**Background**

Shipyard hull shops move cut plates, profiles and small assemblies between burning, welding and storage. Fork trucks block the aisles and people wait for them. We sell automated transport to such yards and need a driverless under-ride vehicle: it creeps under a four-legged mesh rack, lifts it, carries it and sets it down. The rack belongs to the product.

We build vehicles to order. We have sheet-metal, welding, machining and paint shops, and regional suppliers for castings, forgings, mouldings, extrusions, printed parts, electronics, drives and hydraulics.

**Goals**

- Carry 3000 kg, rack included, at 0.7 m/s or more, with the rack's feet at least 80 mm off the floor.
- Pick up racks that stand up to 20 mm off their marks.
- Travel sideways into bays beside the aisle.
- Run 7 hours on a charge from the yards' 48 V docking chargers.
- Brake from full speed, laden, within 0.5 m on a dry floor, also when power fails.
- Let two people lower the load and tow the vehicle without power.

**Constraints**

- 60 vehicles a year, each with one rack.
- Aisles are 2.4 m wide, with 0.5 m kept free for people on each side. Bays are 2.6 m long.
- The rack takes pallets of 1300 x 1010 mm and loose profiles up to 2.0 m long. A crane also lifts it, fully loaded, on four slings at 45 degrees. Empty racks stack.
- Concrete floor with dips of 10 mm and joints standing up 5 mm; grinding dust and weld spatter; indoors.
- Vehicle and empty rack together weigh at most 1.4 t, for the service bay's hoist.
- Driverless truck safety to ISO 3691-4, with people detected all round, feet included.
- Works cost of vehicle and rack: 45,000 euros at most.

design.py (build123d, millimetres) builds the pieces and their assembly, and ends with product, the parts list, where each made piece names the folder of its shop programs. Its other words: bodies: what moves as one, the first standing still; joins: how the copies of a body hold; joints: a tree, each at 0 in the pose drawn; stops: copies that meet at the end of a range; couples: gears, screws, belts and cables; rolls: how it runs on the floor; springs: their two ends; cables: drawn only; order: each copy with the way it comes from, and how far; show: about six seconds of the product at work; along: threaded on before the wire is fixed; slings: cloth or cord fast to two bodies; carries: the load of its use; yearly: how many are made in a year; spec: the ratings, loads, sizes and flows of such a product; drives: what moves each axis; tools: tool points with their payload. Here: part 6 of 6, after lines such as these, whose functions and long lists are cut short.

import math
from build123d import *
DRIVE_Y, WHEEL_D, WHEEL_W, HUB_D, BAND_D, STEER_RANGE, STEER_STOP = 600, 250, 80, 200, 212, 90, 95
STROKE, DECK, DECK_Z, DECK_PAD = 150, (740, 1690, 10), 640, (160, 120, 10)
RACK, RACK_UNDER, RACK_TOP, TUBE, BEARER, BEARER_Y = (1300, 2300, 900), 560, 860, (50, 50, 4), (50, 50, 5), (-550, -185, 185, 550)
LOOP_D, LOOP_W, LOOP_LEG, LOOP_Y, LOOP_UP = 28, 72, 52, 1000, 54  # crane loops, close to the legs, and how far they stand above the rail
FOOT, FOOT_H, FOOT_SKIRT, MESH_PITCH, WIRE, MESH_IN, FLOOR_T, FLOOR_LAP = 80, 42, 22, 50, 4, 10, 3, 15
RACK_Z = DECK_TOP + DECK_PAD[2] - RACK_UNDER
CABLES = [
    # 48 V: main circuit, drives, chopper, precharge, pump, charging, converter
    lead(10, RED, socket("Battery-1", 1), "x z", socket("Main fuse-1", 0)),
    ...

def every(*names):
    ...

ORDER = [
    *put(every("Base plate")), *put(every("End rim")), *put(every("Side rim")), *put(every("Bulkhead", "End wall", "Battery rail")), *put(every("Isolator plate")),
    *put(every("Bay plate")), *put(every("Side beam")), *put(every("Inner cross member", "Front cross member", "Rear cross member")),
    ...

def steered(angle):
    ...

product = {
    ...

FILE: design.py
    # Rails
    #   48 V, 200 A, red and black cores of 35 mm2: battery > main fuse, beside it > isolator > fuse box > contactor 1 > contactor 2 > fuse bar; bus bar > battery
    #   48 V, 2 A precharge: fuse in the fuse box > relay and resistor > fuse bar, for 2 s before the contactors close
    #   48 V, 60 A charge, 10 mm2: charging strips > their studs > front hood's plug > contactor 4 > 80 A fuse in the fuse box, and back from the bus bar
    #   48 V, 40 A hand charge, 6 mm2: charging socket behind the switch door > 50 A fuse beside the main fuse > battery; it needs no 24 V
    #   24 V, 12 A, black two-core: converter (fed with 48 V through the 10 A fuse) > both IO boards and the safety controller, which passes it to the computer, its module and the motion monitor
    #   5 V, 0.5 A: the module on each IO board; each encoder has 5 V from its drive
    # Loads
    #   traction motor 1, 2 (40 A, 80 A peak): traction drive 1, 2 (80 A fuse, 16 mm2 from the bars), orange 3 x 6 mm2, through the slewing ring
    #   wheel brake 1, 2 (24 V, 0.8 A): two-pole safe outputs of the motion monitor, black two-core; wheel encoder: input of its drive, grey screened cable
    #   steering motor 1, 2 (11 A, 25 A peak): steering drive 1, 2 (30 A fuse, 4 mm2 from the bars), orange 3 x 2.5 mm2; its encoder and two limit switches: inputs of that drive, grey
    #   each drive: a yellow lead to the motion monitor, with two channels of safe torque off one way and its safety encoder's signals the other
    #   brake chopper (30 A fuse, 4 mm2): across the bars, for the 1.3 kJ of a laden stop when the battery is full or cut off
    #   pump motor (45 A): 60 A fuse, contactor 3, 10 mm2
    #   coils of contactors 1 and 2: safety controller; their mirror contacts, the precharge relay and the lift limit switches: motion monitor, yellow
    #   coils of contactors 3 and 4, the pack's 4/2 valve, fans 1 and 2: outputs 1 to 5 of IO board 1, black two-core
    #   rack switches: in series in the deck's junction box, to input 1 of IO board 1, grey loop
    #   front and rear light bars, speaker: outputs 1, 5 and 3 of IO board 2, black; docking sensor: its input 1, grey
    #   navigation scanners, screen, inertial sensor, draw-wire sensor, battery management, Wi-Fi client, both CAN buses: ports of the computer, grey, with their 24 V
    #   stop buttons, bumpers, all four scanners: two channels each to the safety controller (front) or its module (rear), yellow; reset button, key switch and pendant: the module
    #   all that a hood carries passes its plug; the battery's four plugs are pulled behind the switch door before its drawer is drawn
    # The pump lifts with the 4/2 valve at rest, and lowers with it energised; while the pump stands, the holding valves are shut. Hand pump and override do both without power.
    # The safety controller picks the scanners' fields by the monitor's speed, steering angle and lift; it allows 0.3 m/s when a field is muted, and sideways.
    # The stopping fields are set in each yard, to the laden stop measured on its slipperiest floor.
    # Each drive wheel bears 3.3 kN from its springs and weight, and 0.15 of what the deck lifts from its preload cylinders: 7.9 kN with 3 t on the deck, at 61 bar.
    # At a stop the drives brake at 1.2 m/s2, in 0.26 m, which takes a friction of 0.3 when laden.
    # After 0.7 s the monitor takes off their torque and cuts both brake coils, and contactors 1 and 2 open. Charging and fans go on.
    # Only the reset button starts it again, and only if both mirror contacts have closed. The key frees the brakes for towing, while the pendant's switch is held.
    "cables": CABLES,
    "order": ORDER,
    "show": [{"move": {"lift": -RACK_Z}, "seconds": 0.9}, {"move": {"lift": -STROKE, "rack": STROKE - RACK_Z}, "seconds": 0.5},
             {"move": {"lift": -RACK_Z, "rack": 0}, "seconds": 0.5}, {"move": {"lift": 0}, "seconds": 0.9}, {"light": True, "seconds": 0.3},
             {"move": {"roll": 800}, "seconds": 1.6}, {"move": steered(STEER_RANGE), "seconds": 0.8}, {"move": steered(0), "seconds": 0.8}],
    "carries": [{"on": every("Deck pad"), "newtons": 29400}],
    "spec": {"grams": 1100000, "size": [RACK[1] + FOOT - TUBE[0], RACK[0] + 2 * LOOP_D, RACK_Z + RACK_TOP + LOOP_UP], "volts": 48, "watts": 750, "run_hours": 7},
}
